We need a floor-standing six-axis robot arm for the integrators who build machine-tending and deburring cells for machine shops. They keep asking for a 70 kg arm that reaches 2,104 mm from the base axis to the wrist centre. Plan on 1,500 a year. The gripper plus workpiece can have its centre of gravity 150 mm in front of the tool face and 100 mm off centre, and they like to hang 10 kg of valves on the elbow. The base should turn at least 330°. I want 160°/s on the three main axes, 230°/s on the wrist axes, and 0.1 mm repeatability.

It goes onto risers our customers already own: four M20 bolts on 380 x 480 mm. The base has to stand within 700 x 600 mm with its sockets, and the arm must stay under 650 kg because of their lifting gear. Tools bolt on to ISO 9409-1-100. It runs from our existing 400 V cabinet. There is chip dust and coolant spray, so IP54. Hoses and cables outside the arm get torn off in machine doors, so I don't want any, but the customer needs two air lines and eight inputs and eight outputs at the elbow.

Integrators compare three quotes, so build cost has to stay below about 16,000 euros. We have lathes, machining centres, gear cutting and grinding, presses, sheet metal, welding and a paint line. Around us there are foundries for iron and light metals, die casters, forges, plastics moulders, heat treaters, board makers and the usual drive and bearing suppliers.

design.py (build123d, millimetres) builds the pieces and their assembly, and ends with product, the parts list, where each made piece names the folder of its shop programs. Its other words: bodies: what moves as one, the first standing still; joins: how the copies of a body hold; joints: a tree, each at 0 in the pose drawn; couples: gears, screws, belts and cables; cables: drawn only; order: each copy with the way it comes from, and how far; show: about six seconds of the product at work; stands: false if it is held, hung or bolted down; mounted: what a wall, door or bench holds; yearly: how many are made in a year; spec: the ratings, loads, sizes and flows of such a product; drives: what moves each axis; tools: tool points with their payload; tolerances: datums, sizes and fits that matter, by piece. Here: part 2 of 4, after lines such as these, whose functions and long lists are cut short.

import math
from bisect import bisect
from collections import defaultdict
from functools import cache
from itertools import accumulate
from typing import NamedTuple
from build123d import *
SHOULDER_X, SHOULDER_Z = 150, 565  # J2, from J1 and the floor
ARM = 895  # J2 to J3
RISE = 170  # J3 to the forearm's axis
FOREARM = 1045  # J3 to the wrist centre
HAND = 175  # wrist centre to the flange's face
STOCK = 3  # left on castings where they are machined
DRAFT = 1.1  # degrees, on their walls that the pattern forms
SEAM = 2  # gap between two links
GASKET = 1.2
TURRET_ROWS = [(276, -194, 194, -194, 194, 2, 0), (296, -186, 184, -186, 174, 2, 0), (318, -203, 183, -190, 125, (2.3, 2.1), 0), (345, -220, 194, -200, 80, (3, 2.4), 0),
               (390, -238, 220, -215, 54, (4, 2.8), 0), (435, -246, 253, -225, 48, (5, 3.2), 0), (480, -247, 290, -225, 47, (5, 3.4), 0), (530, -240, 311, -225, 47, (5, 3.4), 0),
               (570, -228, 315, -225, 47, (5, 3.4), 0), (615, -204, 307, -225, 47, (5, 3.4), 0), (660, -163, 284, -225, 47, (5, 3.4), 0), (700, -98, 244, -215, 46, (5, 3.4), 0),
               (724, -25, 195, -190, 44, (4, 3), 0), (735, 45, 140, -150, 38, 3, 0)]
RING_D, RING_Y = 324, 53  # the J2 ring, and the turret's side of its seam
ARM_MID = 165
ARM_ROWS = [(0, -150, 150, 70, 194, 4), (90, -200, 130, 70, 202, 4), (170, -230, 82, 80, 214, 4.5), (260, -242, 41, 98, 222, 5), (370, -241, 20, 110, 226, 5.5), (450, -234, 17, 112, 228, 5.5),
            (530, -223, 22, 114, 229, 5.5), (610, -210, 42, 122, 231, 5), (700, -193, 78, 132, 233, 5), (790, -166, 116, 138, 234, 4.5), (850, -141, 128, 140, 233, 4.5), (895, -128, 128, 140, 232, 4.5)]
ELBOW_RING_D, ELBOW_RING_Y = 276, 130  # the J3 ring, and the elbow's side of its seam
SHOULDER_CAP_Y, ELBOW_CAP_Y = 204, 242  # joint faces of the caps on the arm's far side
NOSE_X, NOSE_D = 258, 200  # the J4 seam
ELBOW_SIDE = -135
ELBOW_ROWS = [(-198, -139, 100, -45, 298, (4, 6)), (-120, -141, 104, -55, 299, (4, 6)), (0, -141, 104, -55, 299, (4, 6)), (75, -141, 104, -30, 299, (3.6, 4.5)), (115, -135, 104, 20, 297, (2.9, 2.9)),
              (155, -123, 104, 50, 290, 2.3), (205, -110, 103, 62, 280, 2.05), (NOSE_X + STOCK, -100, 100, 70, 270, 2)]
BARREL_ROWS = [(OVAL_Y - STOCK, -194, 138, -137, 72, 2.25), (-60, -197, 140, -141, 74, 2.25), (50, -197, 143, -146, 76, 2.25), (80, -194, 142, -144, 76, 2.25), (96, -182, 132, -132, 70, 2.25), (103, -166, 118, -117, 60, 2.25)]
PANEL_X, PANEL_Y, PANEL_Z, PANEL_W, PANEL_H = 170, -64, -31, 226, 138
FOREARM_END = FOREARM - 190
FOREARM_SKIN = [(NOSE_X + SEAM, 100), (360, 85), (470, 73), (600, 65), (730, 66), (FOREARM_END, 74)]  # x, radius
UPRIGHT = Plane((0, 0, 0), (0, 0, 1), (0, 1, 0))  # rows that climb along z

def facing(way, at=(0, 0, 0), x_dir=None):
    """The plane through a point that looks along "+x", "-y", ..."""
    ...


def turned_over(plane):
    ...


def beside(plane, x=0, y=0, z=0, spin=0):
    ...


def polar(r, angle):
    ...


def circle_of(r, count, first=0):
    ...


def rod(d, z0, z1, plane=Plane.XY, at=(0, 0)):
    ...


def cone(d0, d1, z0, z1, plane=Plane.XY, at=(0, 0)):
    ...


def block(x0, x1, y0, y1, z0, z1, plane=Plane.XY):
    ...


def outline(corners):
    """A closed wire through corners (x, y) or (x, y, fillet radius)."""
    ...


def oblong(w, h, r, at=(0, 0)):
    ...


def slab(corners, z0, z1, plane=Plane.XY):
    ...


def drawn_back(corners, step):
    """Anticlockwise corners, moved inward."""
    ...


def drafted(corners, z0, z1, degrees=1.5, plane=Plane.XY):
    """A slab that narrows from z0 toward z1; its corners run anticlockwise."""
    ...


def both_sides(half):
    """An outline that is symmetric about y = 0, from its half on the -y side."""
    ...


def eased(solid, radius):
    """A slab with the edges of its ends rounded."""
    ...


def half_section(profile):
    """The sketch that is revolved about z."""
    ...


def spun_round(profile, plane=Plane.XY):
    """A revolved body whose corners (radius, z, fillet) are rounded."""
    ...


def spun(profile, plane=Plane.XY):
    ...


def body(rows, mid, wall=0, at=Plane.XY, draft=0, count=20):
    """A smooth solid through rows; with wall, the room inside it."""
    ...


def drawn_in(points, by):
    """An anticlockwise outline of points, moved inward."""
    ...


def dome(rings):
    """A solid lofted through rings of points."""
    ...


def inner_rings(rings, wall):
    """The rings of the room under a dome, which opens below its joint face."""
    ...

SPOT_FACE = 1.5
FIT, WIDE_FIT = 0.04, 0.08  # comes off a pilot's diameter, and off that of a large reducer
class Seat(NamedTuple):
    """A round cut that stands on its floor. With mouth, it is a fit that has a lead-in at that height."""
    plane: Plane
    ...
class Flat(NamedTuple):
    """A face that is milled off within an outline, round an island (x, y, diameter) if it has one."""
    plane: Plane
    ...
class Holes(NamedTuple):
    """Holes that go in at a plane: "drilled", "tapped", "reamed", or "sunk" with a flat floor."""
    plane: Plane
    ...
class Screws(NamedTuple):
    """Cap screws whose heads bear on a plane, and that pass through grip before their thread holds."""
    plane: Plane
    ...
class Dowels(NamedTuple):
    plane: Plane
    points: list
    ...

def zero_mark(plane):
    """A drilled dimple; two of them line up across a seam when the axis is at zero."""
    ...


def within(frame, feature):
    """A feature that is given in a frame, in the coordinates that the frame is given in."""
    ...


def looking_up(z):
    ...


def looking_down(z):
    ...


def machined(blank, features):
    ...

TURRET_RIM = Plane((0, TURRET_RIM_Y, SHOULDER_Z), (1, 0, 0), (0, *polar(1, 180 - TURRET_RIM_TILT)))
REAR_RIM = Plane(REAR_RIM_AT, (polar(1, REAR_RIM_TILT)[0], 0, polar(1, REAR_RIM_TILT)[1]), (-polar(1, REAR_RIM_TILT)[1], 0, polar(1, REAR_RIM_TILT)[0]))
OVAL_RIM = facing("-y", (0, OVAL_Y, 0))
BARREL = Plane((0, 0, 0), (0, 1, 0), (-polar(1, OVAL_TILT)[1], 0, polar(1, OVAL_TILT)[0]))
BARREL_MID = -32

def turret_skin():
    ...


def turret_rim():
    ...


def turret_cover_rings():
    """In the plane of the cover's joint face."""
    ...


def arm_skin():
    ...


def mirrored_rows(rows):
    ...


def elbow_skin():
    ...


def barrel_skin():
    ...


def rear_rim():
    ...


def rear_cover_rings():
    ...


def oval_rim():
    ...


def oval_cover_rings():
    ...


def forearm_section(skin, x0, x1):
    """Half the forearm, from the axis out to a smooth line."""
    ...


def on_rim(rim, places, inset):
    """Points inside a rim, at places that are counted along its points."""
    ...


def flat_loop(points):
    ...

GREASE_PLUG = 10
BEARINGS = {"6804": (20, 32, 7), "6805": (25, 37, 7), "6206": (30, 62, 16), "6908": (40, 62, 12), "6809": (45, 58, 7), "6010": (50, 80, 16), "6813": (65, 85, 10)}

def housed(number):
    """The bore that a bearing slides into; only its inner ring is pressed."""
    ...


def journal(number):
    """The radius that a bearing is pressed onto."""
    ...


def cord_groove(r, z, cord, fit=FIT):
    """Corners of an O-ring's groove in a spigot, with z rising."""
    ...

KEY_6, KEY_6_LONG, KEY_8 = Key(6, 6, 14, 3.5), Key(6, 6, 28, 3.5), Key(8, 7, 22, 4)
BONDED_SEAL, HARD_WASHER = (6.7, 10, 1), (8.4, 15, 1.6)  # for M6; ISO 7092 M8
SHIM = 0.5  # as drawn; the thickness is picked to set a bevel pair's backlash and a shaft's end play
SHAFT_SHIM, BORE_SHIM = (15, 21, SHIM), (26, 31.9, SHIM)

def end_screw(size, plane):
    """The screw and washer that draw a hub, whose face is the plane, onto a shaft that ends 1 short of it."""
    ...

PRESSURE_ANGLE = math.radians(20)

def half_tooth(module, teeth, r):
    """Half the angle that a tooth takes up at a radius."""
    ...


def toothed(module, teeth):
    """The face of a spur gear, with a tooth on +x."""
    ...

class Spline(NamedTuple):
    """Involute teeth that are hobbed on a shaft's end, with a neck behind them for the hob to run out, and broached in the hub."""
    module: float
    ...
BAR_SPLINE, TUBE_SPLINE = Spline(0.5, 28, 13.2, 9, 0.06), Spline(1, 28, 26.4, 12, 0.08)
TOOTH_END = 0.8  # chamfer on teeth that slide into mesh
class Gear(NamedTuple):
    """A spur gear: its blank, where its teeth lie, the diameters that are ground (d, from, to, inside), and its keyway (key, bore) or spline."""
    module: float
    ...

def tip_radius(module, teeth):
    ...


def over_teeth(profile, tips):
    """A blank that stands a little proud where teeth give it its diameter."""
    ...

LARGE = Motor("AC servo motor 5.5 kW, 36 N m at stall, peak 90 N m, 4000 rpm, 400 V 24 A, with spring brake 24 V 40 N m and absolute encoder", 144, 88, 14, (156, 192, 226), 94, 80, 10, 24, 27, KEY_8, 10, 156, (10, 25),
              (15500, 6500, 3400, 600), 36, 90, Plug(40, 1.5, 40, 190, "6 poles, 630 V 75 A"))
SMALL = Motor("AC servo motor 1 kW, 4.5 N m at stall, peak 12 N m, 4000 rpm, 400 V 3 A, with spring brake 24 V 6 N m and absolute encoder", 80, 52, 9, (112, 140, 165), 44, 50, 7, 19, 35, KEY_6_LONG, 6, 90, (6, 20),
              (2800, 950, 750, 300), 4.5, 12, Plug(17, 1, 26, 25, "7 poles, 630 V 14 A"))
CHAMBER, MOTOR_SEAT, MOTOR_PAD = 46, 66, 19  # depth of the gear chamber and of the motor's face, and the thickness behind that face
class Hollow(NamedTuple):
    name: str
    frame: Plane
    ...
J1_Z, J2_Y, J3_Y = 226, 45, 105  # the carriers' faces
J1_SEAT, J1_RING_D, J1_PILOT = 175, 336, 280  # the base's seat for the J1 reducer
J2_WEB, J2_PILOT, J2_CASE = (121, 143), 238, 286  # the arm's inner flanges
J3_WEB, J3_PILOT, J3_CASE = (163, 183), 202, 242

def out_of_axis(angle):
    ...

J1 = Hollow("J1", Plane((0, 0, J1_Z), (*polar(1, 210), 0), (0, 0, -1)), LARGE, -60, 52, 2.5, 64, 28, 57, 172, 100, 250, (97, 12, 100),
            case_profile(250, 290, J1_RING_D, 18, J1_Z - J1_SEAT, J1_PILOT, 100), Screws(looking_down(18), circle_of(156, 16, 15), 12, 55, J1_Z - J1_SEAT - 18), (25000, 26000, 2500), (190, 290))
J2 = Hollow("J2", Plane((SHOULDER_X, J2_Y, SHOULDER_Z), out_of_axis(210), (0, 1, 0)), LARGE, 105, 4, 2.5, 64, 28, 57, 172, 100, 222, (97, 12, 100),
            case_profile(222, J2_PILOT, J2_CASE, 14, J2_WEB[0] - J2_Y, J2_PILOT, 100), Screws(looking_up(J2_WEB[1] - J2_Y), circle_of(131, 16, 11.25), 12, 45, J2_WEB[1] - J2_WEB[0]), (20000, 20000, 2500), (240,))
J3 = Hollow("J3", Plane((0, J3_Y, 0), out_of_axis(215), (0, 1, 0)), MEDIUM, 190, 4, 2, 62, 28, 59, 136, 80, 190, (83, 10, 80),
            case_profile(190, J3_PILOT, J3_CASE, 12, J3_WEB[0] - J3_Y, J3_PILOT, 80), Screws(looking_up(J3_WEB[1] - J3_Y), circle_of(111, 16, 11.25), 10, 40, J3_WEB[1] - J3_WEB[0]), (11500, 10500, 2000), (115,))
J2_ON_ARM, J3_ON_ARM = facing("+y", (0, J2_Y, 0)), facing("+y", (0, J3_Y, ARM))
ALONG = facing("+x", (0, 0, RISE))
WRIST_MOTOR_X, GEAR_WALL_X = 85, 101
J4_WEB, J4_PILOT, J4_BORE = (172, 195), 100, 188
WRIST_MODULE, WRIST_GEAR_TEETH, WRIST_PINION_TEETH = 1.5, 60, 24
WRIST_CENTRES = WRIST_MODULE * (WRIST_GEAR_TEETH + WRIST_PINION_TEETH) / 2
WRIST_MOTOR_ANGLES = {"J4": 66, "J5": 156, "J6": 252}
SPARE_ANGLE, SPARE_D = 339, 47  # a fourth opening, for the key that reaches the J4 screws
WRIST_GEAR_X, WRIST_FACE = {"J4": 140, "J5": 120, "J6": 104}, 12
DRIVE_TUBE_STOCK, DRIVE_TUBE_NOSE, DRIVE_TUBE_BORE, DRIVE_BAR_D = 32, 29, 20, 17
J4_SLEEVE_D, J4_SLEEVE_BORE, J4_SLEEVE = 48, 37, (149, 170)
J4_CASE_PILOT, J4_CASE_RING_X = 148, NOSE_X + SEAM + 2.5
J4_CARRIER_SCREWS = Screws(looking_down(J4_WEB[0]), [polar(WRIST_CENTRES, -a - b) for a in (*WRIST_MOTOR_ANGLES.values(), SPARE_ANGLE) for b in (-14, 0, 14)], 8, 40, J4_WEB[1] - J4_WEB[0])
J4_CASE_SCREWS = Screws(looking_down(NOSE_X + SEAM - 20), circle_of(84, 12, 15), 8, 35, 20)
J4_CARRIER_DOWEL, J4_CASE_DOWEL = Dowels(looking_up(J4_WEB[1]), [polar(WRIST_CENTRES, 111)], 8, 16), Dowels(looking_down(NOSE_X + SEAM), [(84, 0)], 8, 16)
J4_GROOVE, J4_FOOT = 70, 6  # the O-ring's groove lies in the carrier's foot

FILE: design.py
def make_j4_case():
    face, pilot = NOSE_X + SEAM, J4_CASE_PILOT / 2 - WIDE_FIT / 2
    with BuildPart() as case:
        revolve(half_section([(71.3, J4_WEB[1] + J4_FOOT + 2), (76, J4_WEB[1] + J4_FOOT + 2), (76, face - 20), (92, face - 20, 0.5), (92, face, 0.5), (pilot, face), *cord_groove(pilot, J4_CASE_RING_X, 1.5, WIDE_FIT), (pilot, face + 5, 0.8), (20, face + 5), (20, NOSE_X - 2.7), (71.3, NOSE_X - 2.7)]), Axis.Z)
        add(J4_CASE_SCREWS.through().tools() + J4_CASE_DOWEL.slots(), mode=Mode.SUBTRACT)
    return case.part


def make_j4_input():
    with BuildPart() as sleeve:
        (start, shoulder), bore = J4_SLEEVE, J4_SLEEVE_BORE / 2
        revolve(half_section([(bore, start), (J4_SLEEVE_D / 2, start, 0.5), (J4_SLEEVE_D / 2, shoulder), (28, shoulder), (28, NOSE_X - 3), (bore, NOSE_X - 3)]), Axis.Z)
        add(KEY_6.seat(J4_SLEEVE_D, sum(J4_SLEEVE) / 2), mode=Mode.SUBTRACT)
    return sleeve.part


# ---------------------------------------------------------------- the wrist's bevels, with the cone's apex at the origin and the hub toward -z
BEVEL_MODULE, BEVEL_ADDENDUM, BEVEL_ROOT = 2.5, 0.9, 1.35
SMALL_BEVEL, LARGE_BEVEL = (15, 7), (21, 8)  # teeth, face width
BEVEL_FRONT, BEVEL_BACK = -16, -31  # the small bevel's hub, to its bearing's back
BEVEL_TAIL, TAIL_D = BEVEL_BACK - BAR_SPLINE.neck, 19.6  # it goes on over the shaft's neck, to the shoulder
BEVEL_HUB, PINION_HUB = journal("6804"), journal("6908")
LARGE_FRONT, LARGE_BACK = -24, -43
TUBE_SOCKET, TUBE_FRONT, TUBE_BEARING = -98, -68, -48  # the J5 pinion's end, the drive tube's end, the bearing's front face: the tube's press fit stays clear of the journal
PINION_JOURNAL = TUBE_BEARING - BEARINGS["6908"][2] - 1
TUBE_SOCKET_D = DRIVE_TUBE_NOSE - 0.04  # pressed on
CROSS_X = 84  # from J5 to the second cross shaft
CROSS_TEETH, CROSS_COLLAR, CROSS_GEAR = 56, 68, (77, 88)
CROSS_TAIL = BAR_SPLINE.neck - CROSS_COLLAR


def bevel_cone(teeth, face):
    """The blank's corners, round the teeth from heel to toe."""
    r, s = BEVEL_MODULE * teeth / 2, math.sqrt(0.5)
    at = lambda high, scale: ((r + high * BEVEL_MODULE * s) * scale, (high * BEVEL_MODULE * s - r) * scale)
    toe = 1 - face * s / r
    return [at(-1.8, 1), at(BEVEL_ADDENDUM, 1), at(BEVEL_ADDENDUM, toe)]


def bevel_gap(teeth):
    """Half of a tooth gap on the back cone, from its root up: (across, height over the pitch line)."""
    spur = teeth * math.sqrt(2)
    pitch = BEVEL_MODULE * spur / 2
    base = pitch * math.cos(PRESSURE_ANGLE)
    flank = [(r * math.sin(a := math.pi / spur - half_tooth(BEVEL_MODULE, spur, r)), r * math.cos(a) - pitch) for r in (max(base, pitch - 0.9 * BEVEL_MODULE) + k * 1.1 for k in range(6))]
    (wide, _), floor = flank[0], -BEVEL_ROOT * BEVEL_MODULE
    root = [(wide * math.sin(t), floor + 0.7 * wide * (1 - math.cos(t))) for t in (0, 0.5, 1, 1.4)]
    return root + flank


def bevel_point(teeth, across, high, scale):
    r, s = BEVEL_MODULE * teeth / 2, math.sqrt(0.5)
    return Vector(r + high * s, across, high * s - r) * scale


def bevel_profile(name):
    bore = BAR_SPLINE.bore / 2
    if name == "small":
        heel, tip, toe = bevel_cone(*SMALL_BEVEL)
        return [(bore, BEVEL_TAIL, 0.8), (TAIL_D / 2, BEVEL_TAIL, 0.4), (TAIL_D / 2, BEVEL_BACK - 1), (BEVEL_HUB, BEVEL_BACK), (BEVEL_HUB, BEVEL_BACK + 7), (11.8, BEVEL_BACK + 7), (11.8, heel[1]), heel, tip, toe,
                (toe[0] - toe[1] + BEVEL_FRONT, BEVEL_FRONT), (bore, BEVEL_FRONT)]
    heel, tip, toe = bevel_cone(*LARGE_BEVEL)
    teeth = [heel, tip, toe, (toe[0] - toe[1] + LARGE_FRONT, LARGE_FRONT)]
    if name == "gear":
        return [(bore, LARGE_BACK, 0.8), (14, LARGE_BACK, 0.5), (14, heel[1]), *teeth, (bore, LARGE_FRONT)]
    pilot = housed("6804") / 2
    return [(TUBE_SOCKET_D / 2, TUBE_SOCKET, 1), (19.8, TUBE_SOCKET, 0.8), (19.8, PINION_JOURNAL - 1), (PINION_HUB, PINION_JOURNAL), (PINION_HUB, TUBE_BEARING), (heel[0], TUBE_BEARING), *teeth,
            (pilot, LARGE_FRONT, 0.3), (pilot, BEVEL_BACK), (14, BEVEL_BACK), (14, BEVEL_BACK - 1), (11, BEVEL_BACK - 1), (11, TUBE_FRONT), (TUBE_SOCKET_D / 2, TUBE_FRONT)]


def make_bevel(name):
    """A straight mitre gear with a tooth on +x: "small", or the large "gear" or "pinion"."""
    teeth = (SMALL_BEVEL if name == "small" else LARGE_BEVEL)[0]
    half, ends = bevel_gap(teeth), []
    for scale in (0.6, 1.1):
        points = [bevel_point(teeth, side * across, high, scale) for side, row in ((-1, half[:0:-1]), (1, half)) for across, high in row]
        ends.append(Wire([Edge.make_spline(points), Edge.make_line(points[-1], points[0])]))
    gap = Solid.make_loft(ends, ruled=True)
    with BuildPart() as bevel:
        revolve(half_section(bevel_profile(name)), Axis.Z)
        add([gap.rotate(Axis.Z, 360 * (k + 0.5) / teeth) for k in range(teeth)], mode=Mode.SUBTRACT)
        if name != "pinion":
            add(slab(BAR_SPLINE.hub(), LARGE_BACK - 1, 0), mode=Mode.SUBTRACT)
    return bevel.part


def cross_gear():
    """On the cross shaft's far end, in the small bevel's frame."""
    tip, (near, far), bore = tip_radius(WRIST_MODULE, CROSS_TEETH), CROSS_GEAR, BAR_SPLINE.bore / 2
    profile = [(bore, -far), (tip, -far), (tip, -near, TOOTH_END), (11.8, -near), (11.8, -CROSS_COLLAR - 7), (BEVEL_HUB, -CROSS_COLLAR - 7), (BEVEL_HUB, -CROSS_COLLAR), (TAIL_D / 2, 1 - CROSS_COLLAR), (TAIL_D / 2, CROSS_TAIL, 0.4), (bore, CROSS_TAIL, 0.8)]
    return Gear(WRIST_MODULE, CROSS_TEETH, -far, -near, profile, [(2 * BEVEL_HUB, -CROSS_COLLAR - 7, -CROSS_COLLAR, False)], spline=BAR_SPLINE)


class Splined(NamedTuple):
    """A shaft's end: teeth from there to the neck, which ends at the shoulder."""
    spline: Spline
    end: float
    shoulder: float

    def neck(self):
        return sorted((self.shoulder, self.shoulder + math.copysign(self.spline.neck, self.end - self.shoulder)))

    def teeth(self):
        return sorted((self.end, min(self.neck(), key=lambda z: abs(z - self.end))))


class Shaft(NamedTuple):
    """A turned shaft with its splined and its tapped ends."""
    profile: list
    splines: list
    ends: list


NECK_ROUND = 1
BAR_TIP, BAR_R, TUBE_TIP, TUBE_R = BAR_SPLINE.tip(), DRIVE_BAR_D / 2, TUBE_SPLINE.tip(), DRIVE_TUBE_STOCK / 2
BEVEL_SCREW, CROSS_SCREW, J5_GEAR_SCREW = end_screw(5, looking_up(BEVEL_FRONT)), end_screw(5, looking_down(-CROSS_GEAR[1])), end_screw(5, looking_up(LARGE_FRONT))
BEVEL_SPLINE, CROSS_SPLINE = Splined(BAR_SPLINE, BEVEL_FRONT - 1, BEVEL_TAIL), Splined(BAR_SPLINE, 1 - CROSS_GEAR[1], CROSS_TAIL)
BEVEL_END = [(BAR_R, BEVEL_TAIL), (BAR_TIP, BEVEL_TAIL), (BAR_TIP, BEVEL_SPLINE.end, 1), (0, BEVEL_SPLINE.end)]
CROSS_SHAFT = Shaft([(0, CROSS_SPLINE.end), (BAR_TIP, CROSS_SPLINE.end, 1), (BAR_TIP, CROSS_TAIL), (BAR_R, CROSS_TAIL), *BEVEL_END], [BEVEL_SPLINE, CROSS_SPLINE], [BEVEL_SCREW.tapped(), CROSS_SCREW.tapped()])
WRIST_REAR, WRIST_SPIGOT = FOREARM_END - FOREARM, 6
REAR_BEARING_X = WRIST_REAR + WRIST_SPIGOT
SPACER_X = REAR_BEARING_X + BEARINGS["6206"][2]
# The bar finds its gear 13 mm before the tube does, and both gears turn freely until the motors are on.
BAR_REAR, TUBE_REAR = Splined(BAR_SPLINE, GEAR_WALL_X - 5 - FOREARM, GEAR_WALL_X + 31 - FOREARM), Splined(TUBE_SPLINE, WRIST_GEAR_X["J5"] + 9 - FOREARM, WRIST_GEAR_X["J5"] + 41 - FOREARM)
DRIVE_BAR = Shaft([(0, BAR_REAR.end), (BAR_TIP, BAR_REAR.end, 2.5), (BAR_TIP, BAR_REAR.shoulder), (BAR_R, BAR_REAR.shoulder), *BEVEL_END], [BEVEL_SPLINE, BAR_REAR], [BEVEL_SCREW.tapped()])
DRIVE_TUBE = Shaft([(DRIVE_TUBE_BORE / 2, TUBE_REAR.end), (TUBE_TIP, TUBE_REAR.end, 2.5), (TUBE_TIP, TUBE_REAR.shoulder), (TUBE_R, TUBE_REAR.shoulder), (TUBE_R, REAR_BEARING_X), (journal("6206"), REAR_BEARING_X),
                    (journal("6206"), SPACER_X), (DRIVE_TUBE_NOSE / 2, SPACER_X + 2), (DRIVE_TUBE_NOSE / 2, TUBE_FRONT, 1), (DRIVE_TUBE_BORE / 2, TUBE_FRONT)], [TUBE_REAR], [])


def reducer_input(r, start, back, front, screw):
    """Its bevel is drawn against a shim."""
    land = SHAFT_SHIM[0] / 2 - FIT / 2
    return Shaft([(0, start), (r, start), (r, back - SHIM), (land, back - SHIM), (land, back), (BAR_TIP, back), (BAR_TIP, front - 1, 1), (0, front - 1)], [Splined(BAR_SPLINE, front - 1, back)], [screw.tapped()])


J5_INPUT, J6_INPUT = reducer_input(12, -80, LARGE_BACK, LARGE_FRONT, J5_GEAR_SCREW), reducer_input(14, -56, BEVEL_TAIL, BEVEL_FRONT, BEVEL_SCREW)


def make_shaft(shaft):
    with BuildPart() as piece:
        revolve(half_section(over_teeth(shaft.profile, [end.spline.tip() for end in shaft.splines])), Axis.Z)
        for end in shaft.splines:
            spline, (n0, n1), (z0, z1) = end.spline, end.neck(), end.teeth()
            r, out = spline.neck_radius(), spline.tip() + 3
            revolve(Plane.XZ * Face(outline([(r, n0, NECK_ROUND), (out, n0), (out, n1), (r, n1, NECK_ROUND)])), Axis.Z, mode=Mode.SUBTRACT)
            extrude(looking_up(z0 - 2) * Face(Wire.make_circle(out), [toothed(spline.module, spline.teeth).outer_wire()]), z1 - z0 + 4, dir=(0, 0, 1), mode=Mode.SUBTRACT)
        for holes in shaft.ends:
            add(holes.tools(), mode=Mode.SUBTRACT)
    return piece.part


# ---------------------------------------------------------------- what castings share
CLAMP_W, CLAMP_H, CLAMP_SHEET, CLAMP_BEND, CLAMP_BREADTH, CLAMP_PITCH = 50, 34, 2, 2, 20, 76  # the harness's saddle
CUSHION_OUTSIDE = (50.4, 35.4, 7)  # the rubber that the saddle squeezes
BUNDLES = {"Large": (36, 27.4, 8), "Small": (28, 21.4, 6)}  # its window round all sixteen cores, and round the twelve that go on up the arm; both are three quarters full
CLAMP_SCREWS = Screws(looking_up(CLAMP_SHEET), [(-CLAMP_PITCH / 2, 0), (CLAMP_PITCH / 2, 0)], 6, 12, CLAMP_SHEET)
EARTH_POINT = Screws(Plane.XY, [(23, -19.5)], 6, 12, 0)  # beside each saddle
PLATE = 4
MARK_SHEET = 2


def clamp_pad(plane, depth):
    (x, y), end, side = EARTH_POINT.points[0], CLAMP_PITCH / 2 + 11, CLAMP_BREADTH / 2 + 3
    return slab([(-end, -side, 8), (x - 11, -side, 4), (x - 11, y - 10, 8), (end, y - 10, 8), (end, side, 8), (-end, side, 8)], -depth, 0, plane)


def clamp_holes(plane):
    return [within(plane, CLAMP_SCREWS.tapped()), within(plane, EARTH_POINT.tapped(14.5))]


def plug_hole(plane, depth):
    """A grease port: tapped for its plug, and drilled on into the chamber."""
    return [Holes(plane, [(0, 0)], GREASE_PLUG, 12, "tapped", 3), Holes(plane, [(0, 0)], 8, depth)]


def plate_screws(plane, points, size=6, length=16):
    """Screws that hold a plate and its gasket on a machined face."""
    return Screws(plane.offset(GASKET + PLATE), points, size, length, GASKET + PLATE)


def mark_screws(plane, points):
    return Screws(plane.offset(MARK_SHEET), points, 5, 8, MARK_SHEET)


# ---------------------------------------------------------------- base
BASE_WALL, BASE_DRAFT, BASE_EDGE, FOOT_HEIGHT = 18, 1, 4, 21.5
BASE_OUTLINE = both_sides([(-352, -238, 12), (-243, -238, 9), (-243, -203, 12), (-137, -203, 12), (-137, -238, 9), (140, -238, 9), (140, -200, 12), (222, -200, 9), (222, -180, 9), (155, 0, 400)])
BASE_ROOM = both_sides([(-336, -220, 6), (-261, -220, 6), (-261, -185, 20), (-119, -185, 20), (-119, -220, 6), (122, -220, 6), (122, -182, 20), (201, -182, 3), (137, 0, 418)])
BASE_CONE = [(460, 124), (300, 124, 60), (170, 161, 8), (170, J1_SEAT + STOCK)]  # radius, height
BASE_DUCT, BASE_DUCT_HALF = [(-353, 100), (-143, 100), (-255, 182, 14), (-335, 182, 10), (-353, 136)], 205  # x, height
BASE_STEPS = [(BASE_OUTLINE[:5] + [(-108, -238, 9), (-108, -170, 9), (-352, -170, 9)], 136), ([(156, -200, 9), *BASE_OUTLINE[7:9], (208, -142, 9), (156, -142, 9)], 152)]  # at the corners: outline, height
BASE_FEET = [[(-250, -200), (-250, -236), (-222, -268, 6), (-158, -268, 6), (-130, -236), (-130, -200)], [(133, -195), (133, -236), (163, -268, 6), (213, -268, 6), (234, -246, 6), (234, -215, 6), (219, -195)]]
FLOOR_BOLTS = Screws(looking_up(FOOT_HEIGHT - SPOT_FACE), [(x, y) for x in (-190, 190) for y in (-240, 240)], 20, FOOT_HEIGHT - SPOT_FACE, FOOT_HEIGHT - SPOT_FACE)  # drawn as far as the floor
FLOOR_PINS = Holes(looking_up(FOOT_HEIGHT), [(x, y) for x in (-225, 221) for y in (-222, 222)], 8, FOOT_HEIGHT + STOCK)
POST = (-275, 34, 243)  # takes the optional J1 stop: x, diameter, height
MARK_Y, MARK_W, MARK_H, MARK_SEAM = -171, 50, 43, 207.5  # the two zero plates of J1
MARK_HOLES = [(-15, 7 - MARK_H / 2), (15, 7 - MARK_H / 2)]
MARK_PINS, MARK_PIN = [(x, -y) for x, y in MARK_HOLES], 4  # take the gauge that the axis is mastered with
J1_MARKS = [facing("-y", (0, MARK_Y, MARK_SEAM - 0.5 - MARK_H / 2)), facing("-y", (0, MARK_Y, MARK_SEAM + 0.5 + MARK_H / 2), (-1, 0, 0))]
SIDE_FACE = facing("-y", (0, -240, 0))
SIDE_OUTLINE, SIDE_WINDOW = [(-82, 3, 3), (82, 3, 3), (82, 127, 6), (0, 141, 300), (-82, 127, 6)], oblong(104, 76, 16, (0, 66))
SIDE_SCREWS = plate_screws(SIDE_FACE, [(x, z) for x in (-65, 65) for z in (14, 116)], 8, 16)
REAR_FACE = facing("-x", (-354, 0, 86), (0, -1, 0))  # the connector plate
REAR_OUTLINE, REAR_WINDOW = oblong(330, 156, 8), oblong(290, 116, 12)
REAR_SCREWS = plate_screws(REAR_FACE, [(x, y) for x in (-155, 0, 155) for y in (-68, 68)])
BASE_CLAMP = Plane((-200, 0, 78), (0, 1, 0), (0, 0, -1))
BASE_BOSS = (114, -210, 36, 147)
BASE_GUSSET, BASE_GUSSET_FOOT = [(190, 130), (239, 130), (202, 180, 4), (190, 180)], (20, 108, 3, (-325, 180))  # at both ends of the duct: y and height, and its plan
BASE_PAD, BASE_PAD_X, BASE_PAD_HOLES = (218, 106, 34, 34), 146, (-11, 0, 11)  # in the front pockets: y, height, sizes


@cache
def base_casting():
    across = facing("-y")
    with BuildPart() as base:
        add(spun_round([(0, -STOCK), (460, -STOCK), *BASE_CONE, (0, BASE_CONE[-1][1])]))
        add(drafted(BASE_OUTLINE, -STOCK, 190, BASE_DRAFT), mode=Mode.INTERSECT)
        walls = base.faces().filter_by(lambda face: face.bounding_box().min.Z < 0 < face.bounding_box().max.Z)
        fillet(walls.edges().filter_by(lambda edge: edge.bounding_box().min.Z > 100), BASE_EDGE)
        for corners, height in BASE_STEPS:
            step = drafted(drawn_back(corners, 0.3), -STOCK, height, BASE_DRAFT)
            step = step.fillet(BASE_EDGE, step.edges().group_by(Axis.Z)[-1])
            add([step, step.mirror(Plane.XZ)])
        add(eased(slab(BASE_DUCT, -BASE_DUCT_HALF + 5, BASE_DUCT_HALF - 5, across), 6) & drafted(drawn_back(BASE_OUTLINE, 0.5), 0, 190, BASE_DRAFT) & drafted(oblong(800, 2 * BASE_DUCT_HALF - 10.5, 0), 99, 190, DRAFT))
        gusset = slab(BASE_GUSSET, -400, 0, facing("+x")) & drafted(oblong(*BASE_GUSSET_FOOT), 129, 181, DRAFT)
        pad = drafted(oblong(*BASE_PAD[2:], 4, BASE_PAD[:2]), 132, BASE_PAD_X, 3, facing("+x"))
        add([gusset, gusset.mirror(Plane.XZ), pad, pad.mirror(Plane.XZ)])
        for foot in BASE_FEET:
            add([drafted(foot, -STOCK, FOOT_HEIGHT, 3), drafted(foot, -STOCK, FOOT_HEIGHT, 3).mirror(Plane.XZ)])
        add(spun_round([(0, 150), (POST[1] / 2 + 7, 150), (POST[1] / 2 + 7, 182), (POST[1] / 2 + 1, 186, 6), (POST[1] / 2, POST[2], 4), (0, POST[2])], beside(Plane.XY, POST[0])))
        add(spun_round([(0, 125), (BASE_BOSS[2] / 2 + 3, 125), (BASE_BOSS[2] / 2, BASE_BOSS[3], 3), (0, BASE_BOSS[3])], beside(Plane.XY, *BASE_BOSS[:2])))
        add(slab(oblong(MARK_W + 2, 20, 3, (0, MARK_Y + 10)), 150, J1_SEAT + STOCK))
        add([slab(drawn_back(SIDE_OUTLINE, -2), -12, STOCK, SIDE_FACE), slab(drawn_back(REAR_OUTLINE, -2), -13, STOCK, REAR_FACE)])
        with BuildPart(mode=Mode.SUBTRACT):
            add(spun_round([(0, -10), (460, -10), *[(r, z - BASE_WALL, *more) for r, z, *more in BASE_CONE[:2]], (200, 135, 8), (J1_PILOT / 2 - STOCK, 135), (J1_PILOT / 2 - STOCK, 190), (0, 190)]))
            add(slab(drawn_back([(-351, 50), (-120, 50), (-150, 106), *BASE_DUCT[2:4], (-351, 136)], BASE_WALL), BASE_WALL + 5 - BASE_DUCT_HALF, BASE_DUCT_HALF - BASE_WALL - 5, across))
            add(drafted(BASE_ROOM, -STOCK - 1, 190, BASE_DRAFT), mode=Mode.INTERSECT)
            add(clamp_pad(BASE_CLAMP, 12), mode=Mode.SUBTRACT)
            add([slab(oblong(14, CLAMP_BREADTH + 6, 5, (x, 0)), -80, -6, BASE_CLAMP) for x in (-CLAMP_PITCH / 2 - 4, CLAMP_PITCH / 2 + 4)], mode=Mode.SUBTRACT)
            add([slab(SIDE_WINDOW, -30, 10, SIDE_FACE), slab(REAR_WINDOW, -30, 10, REAR_FACE)])
    return base.part


J1_BOLT_HOLES = within(J1.frame, J1.case_screws.tapped())._replace(d=J1.case_screws.tapped().drill()[0], depth=41, kind="drilled", above=STOCK)
BASE_CUTS = [Flat(looking_down(0), oblong(620, 560, 10, (-60, 0))),
             Seat(looking_up(J1_SEAT), 352, STOCK + 1),
             Seat(looking_up(134), J1_PILOT, J1_SEAT - 133, J1_SEAT - 134),
             J1_BOLT_HOLES, within(J1.frame, J1.case_screws.tapped()), within(J1.frame, J1.case_dowel().reamed()),
             FLOOR_BOLTS.through(FOOT_HEIGHT + STOCK)._replace(above=4), FLOOR_BOLTS.spot_faced(38), FLOOR_PINS,
             Flat(SIDE_FACE, oblong(176, 160, 4, (0, 68))), SIDE_SCREWS.tapped(),
             Flat(REAR_FACE, oblong(344, 170, 4)), REAR_SCREWS.tapped(),
             mark_screws(J1_MARKS[0], MARK_HOLES).tapped(), *clamp_holes(BASE_CLAMP),
             Holes(looking_up(POST[2]), [(POST[0], 0)], 12, 20, "tapped"),
             *[Holes(facing(way, (-334, y, 0)), [(0, z * side) for z in (48, 108)], 8, 8, "tapped", 3) for way, y, side in (("-y", -237, 1), ("+y", 237, -1))],
             Holes(facing("+x", (BASE_PAD_X, 0, BASE_PAD[1] + 4)), [(side * BASE_PAD[0] + y, 0) for side in (-1, 1) for y in BASE_PAD_HOLES], 5, 10, "tapped")]


def make_base():
    return machined(base_casting(), BASE_CUTS)


# ---------------------------------------------------------------- cast covers, in the plane of their joint face
COVER_WALL, COVER_GRIP, RIM_WIDTH, RIM_DEPTH, SCREW_INSET, SCALLOP = 5, 11, 20, 14, 12, 15


class Cover(NamedTuple):
    plane: Plane
    rim: callable
    rings: callable
    places: tuple  # of the screws, counted along the rim's points
    length: int = 25  # of the screws
    tapped: float = RIM_DEPTH + 4
    deep: tuple = ()  # screws whose scallop only a larger spot-facer reaches down

    def screws(self):
        return Screws(looking_up(COVER_GRIP), on_rim(self.rim(), self.places, SCREW_INSET), 6, self.length, COVER_GRIP + GASKET)

    def seat(self):
        return self.plane.offset(GASKET)

    def beyond(self, height):
        return block(-999, 999, -999, 999, height, 999, self.plane)

    def flange(self):
        """What the link keeps of its joint face, inside its wall."""
        return slab(flat_loop(drawn_in(self.rim(), -8)), -RIM_DEPTH, 2 * STOCK + 4, self.plane) - self.opening(RIM_DEPTH + 1, 20)

    def opening(self, below=RIM_DEPTH + 4, above=STOCK + 1):
        return slab(flat_loop(drawn_in(self.rim(), RIM_WIDTH)), -below, above, self.plane)

    def link_cuts(self):
        return [Flat(self.plane, drawn_in(self.rim(), -7)), within(self.seat(), self.screws().tapped(self.tapped))]

    def scallops(self, width, start):
        """A groove for each screw, which opens outward."""
        outward = [math.degrees(math.atan2(b[1] - a[1], b[0] - a[0])) for a, b in zip(self.screws().points, on_rim(self.rim(), self.places, 0))]
        return [drafted(oblong(40 + width, width, width / 2, (20, 0)), start, 300, -DRAFT, beside(Plane.XY, *p, spin=a)) for p, a in zip(self.screws().points, outward)]

    def cuts(self):
        screws = self.screws()
        spot_faces = [screws._replace(points=[p for p, place in zip(screws.points, self.places) if (place in self.deep) == deep]).spot_faced(d) for deep, d in ((False, 11), (True, 13))]
        return [Flat(looking_down(0), [(x, -y) for x, y in reversed(drawn_in(self.rim(), -7))]), screws.through(COVER_GRIP + STOCK)._replace(above=3), *[holes for holes in spot_faces if holes.points]]


TURRET_COVER = Cover(TURRET_RIM, turret_rim, turret_cover_rings, (4.25, 0.75, 29.25, 26.5, 23.75, 21.5, 18.5, 15, 12), 20, 9.4, (29.25,))
REAR_COVER = Cover(REAR_RIM, rear_rim, rear_cover_rings, (26.5, 22.75, 18.5, 13.5, 9.25, 5.5, 1.5))
OVAL_COVER = Cover(OVAL_RIM, oval_rim, oval_cover_rings, (1.75, 29, 25.5, 22.25, 19, 16, 13.25, 9.75, 6))


@cache
def cover_casting(cover):
    with BuildPart() as casting:
        add(dome(cover.rings()))
        with BuildPart(mode=Mode.SUBTRACT):
            add(dome(inner_rings(cover.rings(), COVER_WALL)) - block(-500, 500, -500, 500, -20, 6))
            add(slab(flat_loop(drawn_in(cover.rim(), RIM_WIDTH - 2)), -STOCK - 1, 6))
            add(cover.scallops(SCALLOP + 2 * COVER_WALL, -10), mode=Mode.SUBTRACT)
        add(cover.scallops(SCALLOP, COVER_GRIP + SPOT_FACE), mode=Mode.SUBTRACT)
        if cover is TURRET_COVER:  # a facet that it rests on while it is milled
            add(block(-500, 500, -500, 500, round(max(p.Z for ring in cover.rings() for p in ring) - 1), 500), mode=Mode.SUBTRACT)
    return casting.part


def make_cover(cover):
    return machined(cover_casting(cover), cover.cuts())


# ---------------------------------------------------------------- turret
TURRET_WALL = 12
TURRET_FOOT = [(166, J1_Z - STOCK), (166, 244, 1.5), (162, 245, 1.5), (162, 256, 3), (205, 256, 3), (205, 287, 4), (180, 289)]  # radius, height
TURRET_FLAT_X, TURRET_BLOCK_X = 196, -236  # both take the brackets that the robot is lifted and turned over by
TURRET_LUG, TURRET_LUG_Y = [(120, 280), (170, 292), (213, 298, 8), (246, 360, 8), (205, 391, 8), (150, 391)], (40, 78)  # takes the optional J2 stop
TURRET_LUG_HOLES = Holes(facing("+y", (0, TURRET_LUG_Y[1], 0)), [(194, -320), (212, -356)], 10, 18, "tapped")
J2_MARK = 85  # the angle of its zero marks, with the lower arm upright
J2_AXIS = facing("+y", (SHOULDER_X, 0, SHOULDER_Z))
TURRET_CLAMP = facing("-y", (SHOULDER_X, -30, 435))
J1_MOTOR_HOLES = within(J1.frame, within(J1.motor_frame(), LARGE.screws().tapped()))
J1_REAR_HOLE = max((J1_MOTOR_HOLES.plane.from_local_coords(p) for p in J1_MOTOR_HOLES.points), key=lambda p: p.Y - p.X)  # under the turret's roof: it is tapped from below, and its screw is driven through an angle head
TAP_WAY = facing("-z", (J1_REAR_HOLE.X, J1_REAR_HOLE.Y, J1_Z))
TAP_WAY_HOLES = [Holes(TAP_WAY, [(0, 0)], 12, 16, "tapped"), Holes(TAP_WAY, [(0, 0)], 10.3, 56), Holes(TAP_WAY.offset(J1_Z + MOTOR_PAD - J1_REAR_HOLE.Z), [(0, 0)], LARGE.bolt[0], MOTOR_PAD + 3, "tapped")]
TURRET_PLUG = Plane(Vector(SHOULDER_X, 30, SHOULDER_Z) + Vector(out_of_axis(35)) * (RING_D / 2 + 4), (0, 1, 0), out_of_axis(35))

@cache
def turret_casting():
    with BuildPart() as turret:
        add(turret_skin())
        add(spun_round([(0, 8), (RING_D / 2 - 6, 8, 6), (RING_D / 2 + 0.7, 20, 30), (RING_D / 2, RING_Y + STOCK), (0, RING_Y + STOCK)], J2_AXIS))
        add(TURRET_COVER.beyond(STOCK), mode=Mode.SUBTRACT)
        add(spun_round([(0, J1_Z - STOCK), *TURRET_FOOT, (0, TURRET_FOOT[-1][1])]) - block(TURRET_FLAT_X, 300, -300, 300, 200, 300))
        add([drafted(oblong(74, 120, 10, (TURRET_BLOCK_X + 37, 0)), 257, 286), slab(oblong(MARK_W + 2, 24, 3, (0, MARK_Y + 12)), J1_Z + 2, 257), rod(21, -31, -10, TAP_WAY)])
        add([eased(slab(TURRET_LUG, -TURRET_LUG_Y[1], -TURRET_LUG_Y[0], facing("-y")), 4), rod(24, -12, 0, TURRET_PLUG)])
        with BuildPart(mode=Mode.SUBTRACT):
            add(body(TURRET_ROWS[:-1], 0, TURRET_WALL, UPRIGHT, count=24) - TURRET_COVER.beyond(-2))
            add(TURRET_COVER.flange(), mode=Mode.SUBTRACT)
            add(TURRET_COVER.opening())
            add([*J1.boss(), *J2.boss(), rod(RING_D - 12, 29, RING_Y, J2_AXIS), clamp_pad(TURRET_CLAMP, 90), rod(24, -75, -6, TURRET_PLUG)], mode=Mode.SUBTRACT)
        add([*J1.cored(), *J2.cored(), cone(238, 240, J2_Y + STOCK, RING_Y + 5, J2_AXIS)], mode=Mode.SUBTRACT)
    return turret.part


def turret_cuts():
    return [*J1.cuts(340), *J2.cuts(244), Seat(J2_AXIS.offset(RING_Y), RING_D + 6, STOCK + 1), *TURRET_COVER.link_cuts(),
            mark_screws(J1_MARKS[1], MARK_HOLES).tapped(), *clamp_holes(TURRET_CLAMP), *plug_hole(TURRET_PLUG, 84), *TAP_WAY_HOLES,
            Holes(facing("+x", (TURRET_FLAT_X, 0, 269)), [(y, 0) for y in (-50, 0, 50)], 10, 15, "tapped"), Holes(facing("-x", (TURRET_BLOCK_X + 0.3, 0, 269)), [(y, 0) for y in (-44, 0, 44)], 10, 15, "tapped"),
            TURRET_LUG_HOLES, zero_mark(Plane(Vector(SHOULDER_X, RING_Y - 3.5, SHOULDER_Z) + Vector(out_of_axis(J2_MARK)) * (RING_D / 2), z_dir=out_of_axis(J2_MARK)))]


def make_turret():
    return machined(turret_casting(), turret_cuts())


# ---------------------------------------------------------------- lower arm
ARM_WALL, CAP_FLANGE, CAP_WALL = 10, 8, 5


class Hub(NamedTuple):
    """An end of the arm: the reducer's case is screwed to its web, and a cap shuts the far side."""
    joint: Hollow
    frame: Plane  # of the joint, in the arm
    start: int
    d: int
    bore: int
    web: tuple
    pilot: int
    cap_y: int
    cap_d: int
    cap_height: int
    room: int
    swell: tuple  # its outside from the seam on: radius, y

    def axis(self):
        return self.frame.offset(-self.frame.origin.Y)

    def cap_face(self):
        return self.axis().offset(self.cap_y)

    def cap_screws(self):
        return Screws(looking_up(CAP_FLANGE), circle_of(self.cap_d / 2 - 9, 8), 6, 20, CAP_FLANGE + GASKET)

    def outside(self):
        return spun_round([(0, self.start - STOCK), *self.swell, (self.cap_d / 2, self.cap_y + STOCK), (0, self.cap_y + STOCK)], self.axis())

    def kept(self):
        """The wall round the reducer, and the flange under the cap."""
        return [rod(self.d - 6, self.start, self.web[1] + SPOT_FACE, self.axis()), rod(self.cap_d + 14, self.cap_y - 12, self.cap_y + 30, self.axis())]

    def cored(self):
        (near, far), pilot, end = self.web, self.pilot / 2 - STOCK, self.cap_y + STOCK + 1
        room = spun_round([(0, self.start - STOCK - 1), (self.bore / 2 + 1, self.start - STOCK - 1), (self.bore / 2, near - STOCK), (pilot, near - STOCK), (pilot, far + SPOT_FACE), (self.room / 2, far + SPOT_FACE, 1), (self.room / 2, end + 20), (0, end + 20)], self.axis())
        return room - [slab(oblong(36, 16, 8, (self.cap_d / 2 + 1, 0)), far, end + 30, beside(self.axis(), spin=45 * k)) for k in range(8)]

    def cuts(self):
        inward, (near, far), screws = turned_over(self.axis()), self.web, within(self.frame, self.joint.case_screws)
        return [Seat(inward.offset(-self.start), self.d + 6, STOCK + 1), Seat(inward.offset(-near), self.bore - 2, STOCK + 1), Seat(inward.offset(-far - 2), self.pilot, far - near + 3, far - near + 2),
                Seat(self.cap_face(), self.cap_d + 4, 30), screws.through(far - near + STOCK)._replace(above=3), screws.spot_faced(), within(self.cap_face().offset(GASKET), self.cap_screws().tapped(14.5)),
                within(self.frame, self.joint.case_dowel().reamed())]


SHOULDER_HUB = Hub(J2, J2_ON_ARM, RING_Y + SEAM, RING_D, 292, J2_WEB, J2_PILOT, SHOULDER_CAP_Y, 300, 34, 286, ((RING_D / 2, RING_Y + SEAM - STOCK), (RING_D / 2, J2_WEB[0], 150)))
ELBOW_HUB = Hub(J3, J3_ON_ARM, ELBOW_RING_Y + SEAM, ELBOW_RING_D, 248, J3_WEB, J3_PILOT, ELBOW_CAP_Y, 264, 26, 246, ((ELBOW_RING_D / 2, ELBOW_RING_Y + SEAM - STOCK), (ELBOW_RING_D / 2 + 0.8, ARM_MID)))
ACCESS_FACE, ACCESS_D, ACCESS_WINDOW = facing("-y", (-112, 116, 452)), 136, 100
ACCESS_SCREWS = plate_screws(ACCESS_FACE, circle_of(60, 4, 45))
ARM_CLAMP = facing("-y", (-112, 190, 452))
ARM_LUGS = [[(-143, 726, 6), (-88, 689, 6), (-56, 760, 6), (-122, 774, 6)], [(-16, 704, 6), (100, 687, 6), (92, 731, 6), (53, 750, 6)]]  # take the optional J3 stops
ARM_LUG_Y, ARM_LUG_HOLES = 110, [(12, 712), (62, 704)]
ARM_MARK = [(-10, 150), (45, 150), (40, 200, 5), (-5, 205, 5)]
J3_MARK_R, J3_MASTER = 174, 7  # the elbow's zero plate; with the forearm raised so far, a pin goes through it into the arm's lug
J3_PIN = Vector(MARK_PINS[1][0], -J3_MARK_R - MARK_PINS[1][1]).rotate(Axis.Z, J3_MASTER)


@cache
def arm_casting():
    hubs, across = (SHOULDER_HUB, ELBOW_HUB), facing("-y")
    with BuildPart() as arm:
        add([arm_skin(), *[hub.outside() for hub in hubs]])
        add([drafted(drawn_back(lug, -5.5), -ARM_MID, -end, 6, across) for lug in ARM_LUGS for end in (ARM_LUG_Y, ARM_MID + 6)])
        add(drafted(ARM_MARK, -100, -RING_Y - SEAM - 2, 3, across))
        with BuildPart(mode=Mode.SUBTRACT):
            add(body(ARM_ROWS, ARM_MID, ARM_WALL, UPRIGHT, 1.5))
            add([*SHOULDER_HUB.kept(), *ELBOW_HUB.kept(), rod(ACCESS_D + 16, -20, 20, ACCESS_FACE), clamp_pad(ARM_CLAMP, 50)], mode=Mode.SUBTRACT)
        add([*[hub.cored() for hub in hubs], rod(ACCESS_WINDOW, -23, 20, ACCESS_FACE)], mode=Mode.SUBTRACT)
    return arm.part


ARM_CUTS = [*SHOULDER_HUB.cuts(), *ELBOW_HUB.cuts(), Seat(ACCESS_FACE, ACCESS_D + 2, 10), ACCESS_SCREWS.tapped(), *clamp_holes(ARM_CLAMP),
            Holes(facing("-y", (0, ARM_LUG_Y, 0)), ARM_LUG_HOLES, 8, 12, "tapped"), Holes(facing("-y", (0, ARM_LUG_Y, ARM)), [(J3_PIN.X, J3_PIN.Y)], MARK_PIN, 8),
            zero_mark(facing("-y", Vector(0, RING_Y + SEAM + 2, 0) + Vector(out_of_axis(J2_MARK)) * (RING_D / 2 + 8)))]


def make_arm():
    return machined(arm_casting(), ARM_CUTS)


def cap_casting(hub):
    r, high, lip = hub.cap_d / 2, hub.cap_height, CAP_FLANGE + SPOT_FACE
    with BuildPart() as cap:
        revolve(Plane.XZ * Face(outline([(r - 22, -STOCK), (r, -STOCK), (r - 0.5, lip, 3), (r - 17, lip, 2), (r - 24, high - 6, 16), (r / 2, high, 300), (0, high), (0, high - CAP_WALL),
                                         (r / 2, high - CAP_WALL, 295), (r - 28, high - 10.5, 11)])), Axis.Z)
    return cap.part


def cap_cuts(hub):
    return [Seat(looking_down(0), hub.cap_d + 6, STOCK + 1), hub.cap_screws().through(CAP_FLANGE + STOCK)._replace(above=3), hub.cap_screws().spot_faced()]


def make_cap(hub):
    return machined(cap_casting(hub), cap_cuts(hub))


# ---------------------------------------------------------------- elbow housing
ELBOW_WALL = 10
J3_AXIS = facing("+y")
PANEL_FACE = facing("+x", (PANEL_X, PANEL_Y, PANEL_Z))
PANEL_OUTLINE, PANEL_WINDOW = oblong(PANEL_W - 4, PANEL_H - 4, 4), oblong(PANEL_W - 36, PANEL_H - 36, 8)
PANEL_SCREWS = plate_screws(PANEL_FACE, [(x * (PANEL_W / 2 - 10), y * (PANEL_H / 2 - 10)) for x in (-1, 0, 1) for y in (-1, 1)], 5, 12)
ELBOW_LUG, ELBOW_LUG_Y = [(110, 10), (214, 13, 6), (245, 20, 6), (219, 86, 10), (195, 97), (110, 112)], (72, 103)  # meets the optional J3 stops
SIDE_PADS, SIDE_PAD_HOLES = [facing("-y", (59, ELBOW_SIDE - 4, z)) for z in (203, 135)], [(-34, 0), (34, 0)]
J4_MARK_Y, J4_MARK = -105, (17, 44)  # the pads on elbow and forearm line up at J4's zero, and take its gauge
J4_PLUG = facing("+z", (142, -12, 298))
J4_OUTLET = Holes(turned_over(beside(ALONG, *polar(92, 300), WRIST_MOTOR_X - STOCK)), [(0, 0)], GREASE_PLUG, 23, "tapped")
J3_MARK, J3_MARK_PAD = facing("-y", (0, 96, -J3_MARK_R), (-1, 0, 0)), 11
ELBOW_CLAMP = Plane((54, 22, 0), (0, 0, 1), (0, -1, 0))
J3_PORT = Plane(Vector(0, 88, 0) + Vector(out_of_axis(-32.5)) * 174, (0, 1, 0), out_of_axis(-32.5))
J3_SEAL_BOLT = Screws(J3_PORT, [(0, 0)], 12, 16, 0)  # shuts the grease inlet
WRIST_SEATS = {axis: beside(ALONG, *polar(WRIST_CENTRES, angle), WRIST_MOTOR_X) for axis, angle in WRIST_MOTOR_ANGLES.items()}
SPARE_SEAT = beside(ALONG, *polar(WRIST_CENTRES, SPARE_ANGLE), WRIST_MOTOR_X)


@cache
def elbow_casting():
    across, seats = facing("-y"), [*WRIST_SEATS.values(), SPARE_SEAT]
    motor_room, gear_room = block(-400, WRIST_MOTOR_X - STOCK, -400, 400, -400, 400), block(GEAR_WALL_X + 1, J4_WEB[0] - SPOT_FACE, -400, 400, 54, 400)
    box = drafted(oblong(PANEL_W + 1, PANEL_H + 8, 10, (2, 0)), -105, STOCK, 1, PANEL_FACE)
    room = body([(ELBOW_ROWS[0][0] + ELBOW_WALL, -115, 76, -21, 275, (4, 6)), (-165, *ELBOW_ROWS[0][1:]), *ELBOW_ROWS[1:]], RISE, ELBOW_WALL, count=24) - block(-400, 400, -400, ELBOW_SIDE + ELBOW_WALL, -400, 400)
    with BuildPart() as elbow:
        add([elbow_skin() - REAR_COVER.beyond(STOCK), barrel_skin()])
        add([box, spun_round([(0, 60), (ELBOW_RING_D / 2 - 8, 60), (ELBOW_RING_D / 2 + 1, 80, 40), (ELBOW_RING_D / 2, ELBOW_RING_Y + STOCK), (0, ELBOW_RING_Y + STOCK)], J3_AXIS)])
        add(eased(slab(ELBOW_LUG, -ELBOW_LUG_Y[1], -ELBOW_LUG_Y[0], across), 4))
        add([drafted(oblong(98, 30, 15), -12, 0, 10, pad) for pad in SIDE_PADS])
        add([drafted(oblong(J4_MARK[0] + STOCK, J4_MARK[1], 4, (NOSE_X + (STOCK - J4_MARK[0]) / 2, RISE)), 92, -J4_MARK_Y, 3, across), cone(44, 30, -20, 0, J4_PLUG), cone(36, 24, -44, 0, J3_PORT)])
        add(slab(oblong(MARK_W, 46, 4, (0, -28)), -J3_MARK_PAD, 0, J3_MARK))
        with BuildPart(mode=Mode.SUBTRACT):
            add((room & motor_room) - REAR_COVER.beyond(-2))
            add(body(mirrored_rows(BARREL_ROWS[:-2] + [(94, *BARREL_ROWS[-2][1:])]), BARREL_MID, ELBOW_WALL, BARREL))
            add(slab(oblong(PANEL_W - 21, PANEL_H - 14, 6, (2, 0)), -104, -10, PANEL_FACE))
            add([REAR_COVER.flange(), OVAL_COVER.flange()], mode=Mode.SUBTRACT)
            add([REAR_COVER.opening() & motor_room, OVAL_COVER.opening(), slab(PANEL_WINDOW, -12, 10, PANEL_FACE)])
            add([*J3.boss(), clamp_pad(ELBOW_CLAMP, 80), rod(24, -106, -30, J3_PORT), *[rod(20, -20, -6, pad, SIDE_PAD_HOLES[0]) for pad in SIDE_PADS]], mode=Mode.SUBTRACT)
        bosses = [rod(26, -22, 0, J4_PLUG), rod(18, -27, 0, REAR_RIM, REAR_COVER.screws().points[-1])]  # the second keeps a cover screw's hole out of the grease
        add((room & gear_room) - [REAR_COVER.beyond(-RIM_DEPTH), *bosses], mode=Mode.SUBTRACT)
        add([*J3.cored(), cone(240, 243, J3_Y + STOCK, ELBOW_RING_Y + 5, J3_AXIS), *[rod(SMALL.pilot - 2 * STOCK, -STOCK - 1, 20, seat) for seat in seats]], mode=Mode.SUBTRACT)
        add(spun([(0, J4_WEB[0] - 3), (J4_PILOT / 2 - STOCK, J4_WEB[0] - 3), (J4_PILOT / 2 - STOCK, J4_WEB[1] + STOCK), (J4_BORE / 2 - STOCK, J4_WEB[1] + STOCK), (J4_BORE / 2 - STOCK, NOSE_X + 9), (0, NOSE_X + 9)], ALONG), mode=Mode.SUBTRACT)
    return elbow.part


def elbow_cuts():
    carrier = within(ALONG, J4_CARRIER_SCREWS)
    return [*J3.cuts(J3_CASE + 6), Seat(J3_AXIS.offset(ELBOW_RING_Y), ELBOW_RING_D + 6, STOCK + 1), *REAR_COVER.link_cuts(), *OVAL_COVER.link_cuts(),
            Seat(ALONG.offset(NOSE_X), NOSE_D + 24, STOCK + 1), Seat(ALONG.offset(J4_WEB[1]), J4_BORE, NOSE_X - J4_WEB[1] + 1), Seat(ALONG.offset(J4_WEB[0] - 3), J4_PILOT, J4_WEB[1] - J4_WEB[0] + 4, J4_WEB[1] - J4_WEB[0] + 3),
            Seat(ALONG.offset(GEAR_WALL_X), 60, STOCK), Seat(ALONG.offset(GEAR_WALL_X - 7), housed("6805"), 8, 7), Seat(ALONG.offset(GEAR_WALL_X - 8.5), 33, 2),
            carrier.through(J4_WEB[1] - J4_WEB[0] + 1)._replace(above=3), carrier.spot_faced(HARD_WASHER[1] + 1), within(ALONG, J4_CARRIER_DOWEL.reamed()),
            *[Flat(turned_over(seat), [(*p, 9) for p in SMALL.flange_outline(0.8)]) for seat in WRIST_SEATS.values()],
            *[Seat(turned_over(seat).offset(-19), SMALL.pilot, 23, 19) for seat in WRIST_SEATS.values()], Holes(turned_over(SPARE_SEAT), [(0, 0)], SPARE_D, 18, "sunk", STOCK + 1),
            *[within(seat, SMALL.screws().tapped(12.6)) for seat in WRIST_SEATS.values()],
            Flat(PANEL_FACE, oblong(PANEL_W + 10, PANEL_H + 12, 10, (2, 0))), PANEL_SCREWS.tapped(13),
            *[Holes(pad, SIDE_PAD_HOLES, 8, 12, "tapped") for pad in SIDE_PADS], Holes(facing("-y", (NOSE_X - 8, J4_MARK_Y, RISE)), [(0, -13), (0, 13)], 5, 5, "tapped"),
            *plug_hole(J4_PLUG, 24), J3_SEAL_BOLT.tapped(), Holes(J3_PORT, [(0, 0)], 10, 110), J4_OUTLET, *clamp_holes(ELBOW_CLAMP),
            Holes(turned_over(J3_MARK).offset(J3_MARK_PAD), [(x, -y) for x, y in MARK_HOLES], 5, J3_MARK_PAD + 2, "tapped")]


def make_elbow():
    return machined(elbow_casting(), elbow_cuts())


# ---------------------------------------------------------------- forearm, along z
FOREARM_WALL, FOREARM_START = 8, NOSE_X + SEAM
FOREARM_PADS = [(445, 81), (745, 74)]  # for equipment: x, height
FOREARM_PAD_HOLES = [(-20, 0), (20, 0)]
WRIST_FLANGE, WRIST_BORE = 18, housed("6206")
WRIST_SCREWS = Screws(facing("+x", (FOREARM_END + WRIST_FLANGE - FOREARM, 0, 0)), [polar(64, a + b) for a in range(45, 360, 90) for b in (-14, 0, 14)], 8, 35, WRIST_FLANGE)
WRIST_DOWEL = Dowels(looking_up(FOREARM_END), [(64, 0)], 8, 16)
FOREARM_PLUG = facing("-y", (0, -97, FOREARM_START + 40))


def forearm_pad(x, height):
    return facing("+y", (0, height, x))


@cache
def forearm_casting():
    start, end, spigot = FOREARM_START - STOCK, FOREARM_END + STOCK, WRIST_BORE / 2 + STOCK
    with BuildPart() as forearm:
        revolve(forearm_section(FOREARM_SKIN, start, end), Axis.Z)
        add(rod(2 * spigot, FOREARM_END, end + WRIST_SPIGOT))
        add([drafted(oblong(76, 34, 17), -22, 0, 8, forearm_pad(*pad)) for pad in FOREARM_PADS])
        add([drafted(oblong(J4_MARK[0] + STOCK, J4_MARK[1], 4), -14, 0, 3, facing("-x", (J4_MARK_Y, 0, FOREARM_START + (J4_MARK[0] - STOCK) / 2), (0, 0, 1))), cone(30, 22, -12, 0, FOREARM_PLUG)])
        with BuildPart(mode=Mode.SUBTRACT):
            revolve(forearm_section([(x, r - FOREARM_WALL) for x, r in FOREARM_SKIN], start, end), Axis.Z)
            add(spun_round([(0, start), (J4_CASE_PILOT / 2 - STOCK, start), (J4_CASE_PILOT / 2 - STOCK, start + 26, 4), (110, start + 45), (110, end - 50), (53, end - 28, 4), (53, end - 15, 4), (0, end - 15)]), mode=Mode.INTERSECT)
            add([slab(oblong(60, 20, 10), -21, 0, forearm_pad(*pad)) for pad in FOREARM_PADS], mode=Mode.SUBTRACT)
            add(rod(48, end - 20, end + 20))
    return forearm.part


FOREARM_FRONT = looking_up(FOREARM_END)
FOREARM_CUTS = [Seat(looking_down(FOREARM_START), NOSE_D + 24, STOCK + 1), Seat(looking_down(FOREARM_START + 7), J4_CASE_PILOT, 8, 7), J4_CASE_SCREWS.tapped(),
                Flat(FOREARM_FRONT, oblong(170, 170, 85), WRIST_SPIGOT + STOCK + 1, (0, 0, WRIST_BORE - FIT)), Seat(FOREARM_FRONT.offset(WRIST_SPIGOT), WRIST_BORE + 2, STOCK + 1),
                Seat(FOREARM_FRONT.offset(WRIST_SPIGOT - 1), 54, 2),
                Holes(FOREARM_FRONT, WRIST_SCREWS.points, 8, WRIST_SCREWS.tapped().depth, "tapped"), J4_CASE_DOWEL.reamed(), WRIST_DOWEL.reamed(),
                *[Holes(forearm_pad(*pad), FOREARM_PAD_HOLES, 8, 12, "tapped") for pad in FOREARM_PADS],
                Holes(facing("-x", (J4_MARK_Y, 0, FOREARM_START + 8)), [(-13, 0), (13, 0)], 5, 5, "tapped"), Holes(FOREARM_PLUG, [(0, 0)], GREASE_PLUG, 22, "tapped")]


def make_forearm():
    return machined(forearm_casting(), FOREARM_CUTS)


# ---------------------------------------------------------------- wrist, with the origin at its centre
FORWARD, LEFTWARD, RIGHTWARD = facing("+x"), facing("+y"), facing("-y")
WRIST_NECK = [(74, WRIST_REAR - STOCK), (74, -170, 8), (58, -150, 60), (44, -128, 80), (37, -105, 60), (37, 0)]  # radius, x
WRIST_POCKET, WRIST_POCKET_AT = (50, 74), 80  # for each group of three screws: sizes, and how far out its middle lies
WRIST_BARREL, WRIST_HALF, WRIST_CAVITY = 92, 44, 58
JOURNAL = (2 * journal("6809"), CROSS_COLLAR, CROSS_COLLAR + 7)
SEAL_RING = (45, 50, 10, 0.5)  # on the journal under the bearing, for the gear case's lip seal
SEAL_RING_Y = CROSS_COLLAR - SEAL_RING[2]
CROSS_SEAT, CROSS_BORE = -BEVEL_BACK, 28
NEAR_FLOOR, FAR_FLOOR = CROSS_SEAT + SHIM, CROSS_COLLAR - SHIM - 0.1  # under the shims of a cross shaft's bearings, which leave it that end play
TILT_D, TILT_HALF, TILT_GAP, TILT_BORE, TILT_FRONT, TILT_POCKET = 166, 66, 46, 132, 110, 44
J5_CARRIER_D, J5_CARRIER_END, J5_CASE_WALL, J5_CASE_END = 110, 76, 5, 88
J5_CARRIER_SCREWS = Screws(RIGHTWARD.offset(J5_CARRIER_END - 7), [polar(38, a) for a in range(-135, 150, 30)], 6, 35, J5_CARRIER_END - 7 - WRIST_HALF)
J5_CASE_SCREWS = Screws(RIGHTWARD.offset(J5_CASE_END), circle_of(76, 20, 9), 5, 35, J5_CASE_END - TILT_HALF)
J5_CAP_SCREWS = Screws(RIGHTWARD.offset(J5_CASE_END + 6), circle_of(64, 8, 22.5), 4, 12, 6)
J6_FLANGE, J6_BODY, J6_END, FLANGE_X = 12, 125, 153, 155
J6_SCREWS = Screws(FORWARD.offset(TILT_FRONT + J6_FLANGE), [polar(73, a + b) for a in range(45, 360, 90) for b in (-10, 0, 10)], 6, 25, J6_FLANGE)
FLANGE_SCREWS = Screws(FORWARD.offset(HAND - 12.5), circle_of(24.5, 12, 15), 6, 20, HAND - 12.5 - FLANGE_X)
CASE_R, CASE_LID, CASE_EAR = 54, 94, 12
CASE_SCREWS = Screws(LEFTWARD.offset(TILT_HALF + CASE_EAR), [(x, z) for x in (68, 88) for z in (-60, 60)], 6, 25, CASE_EAR)
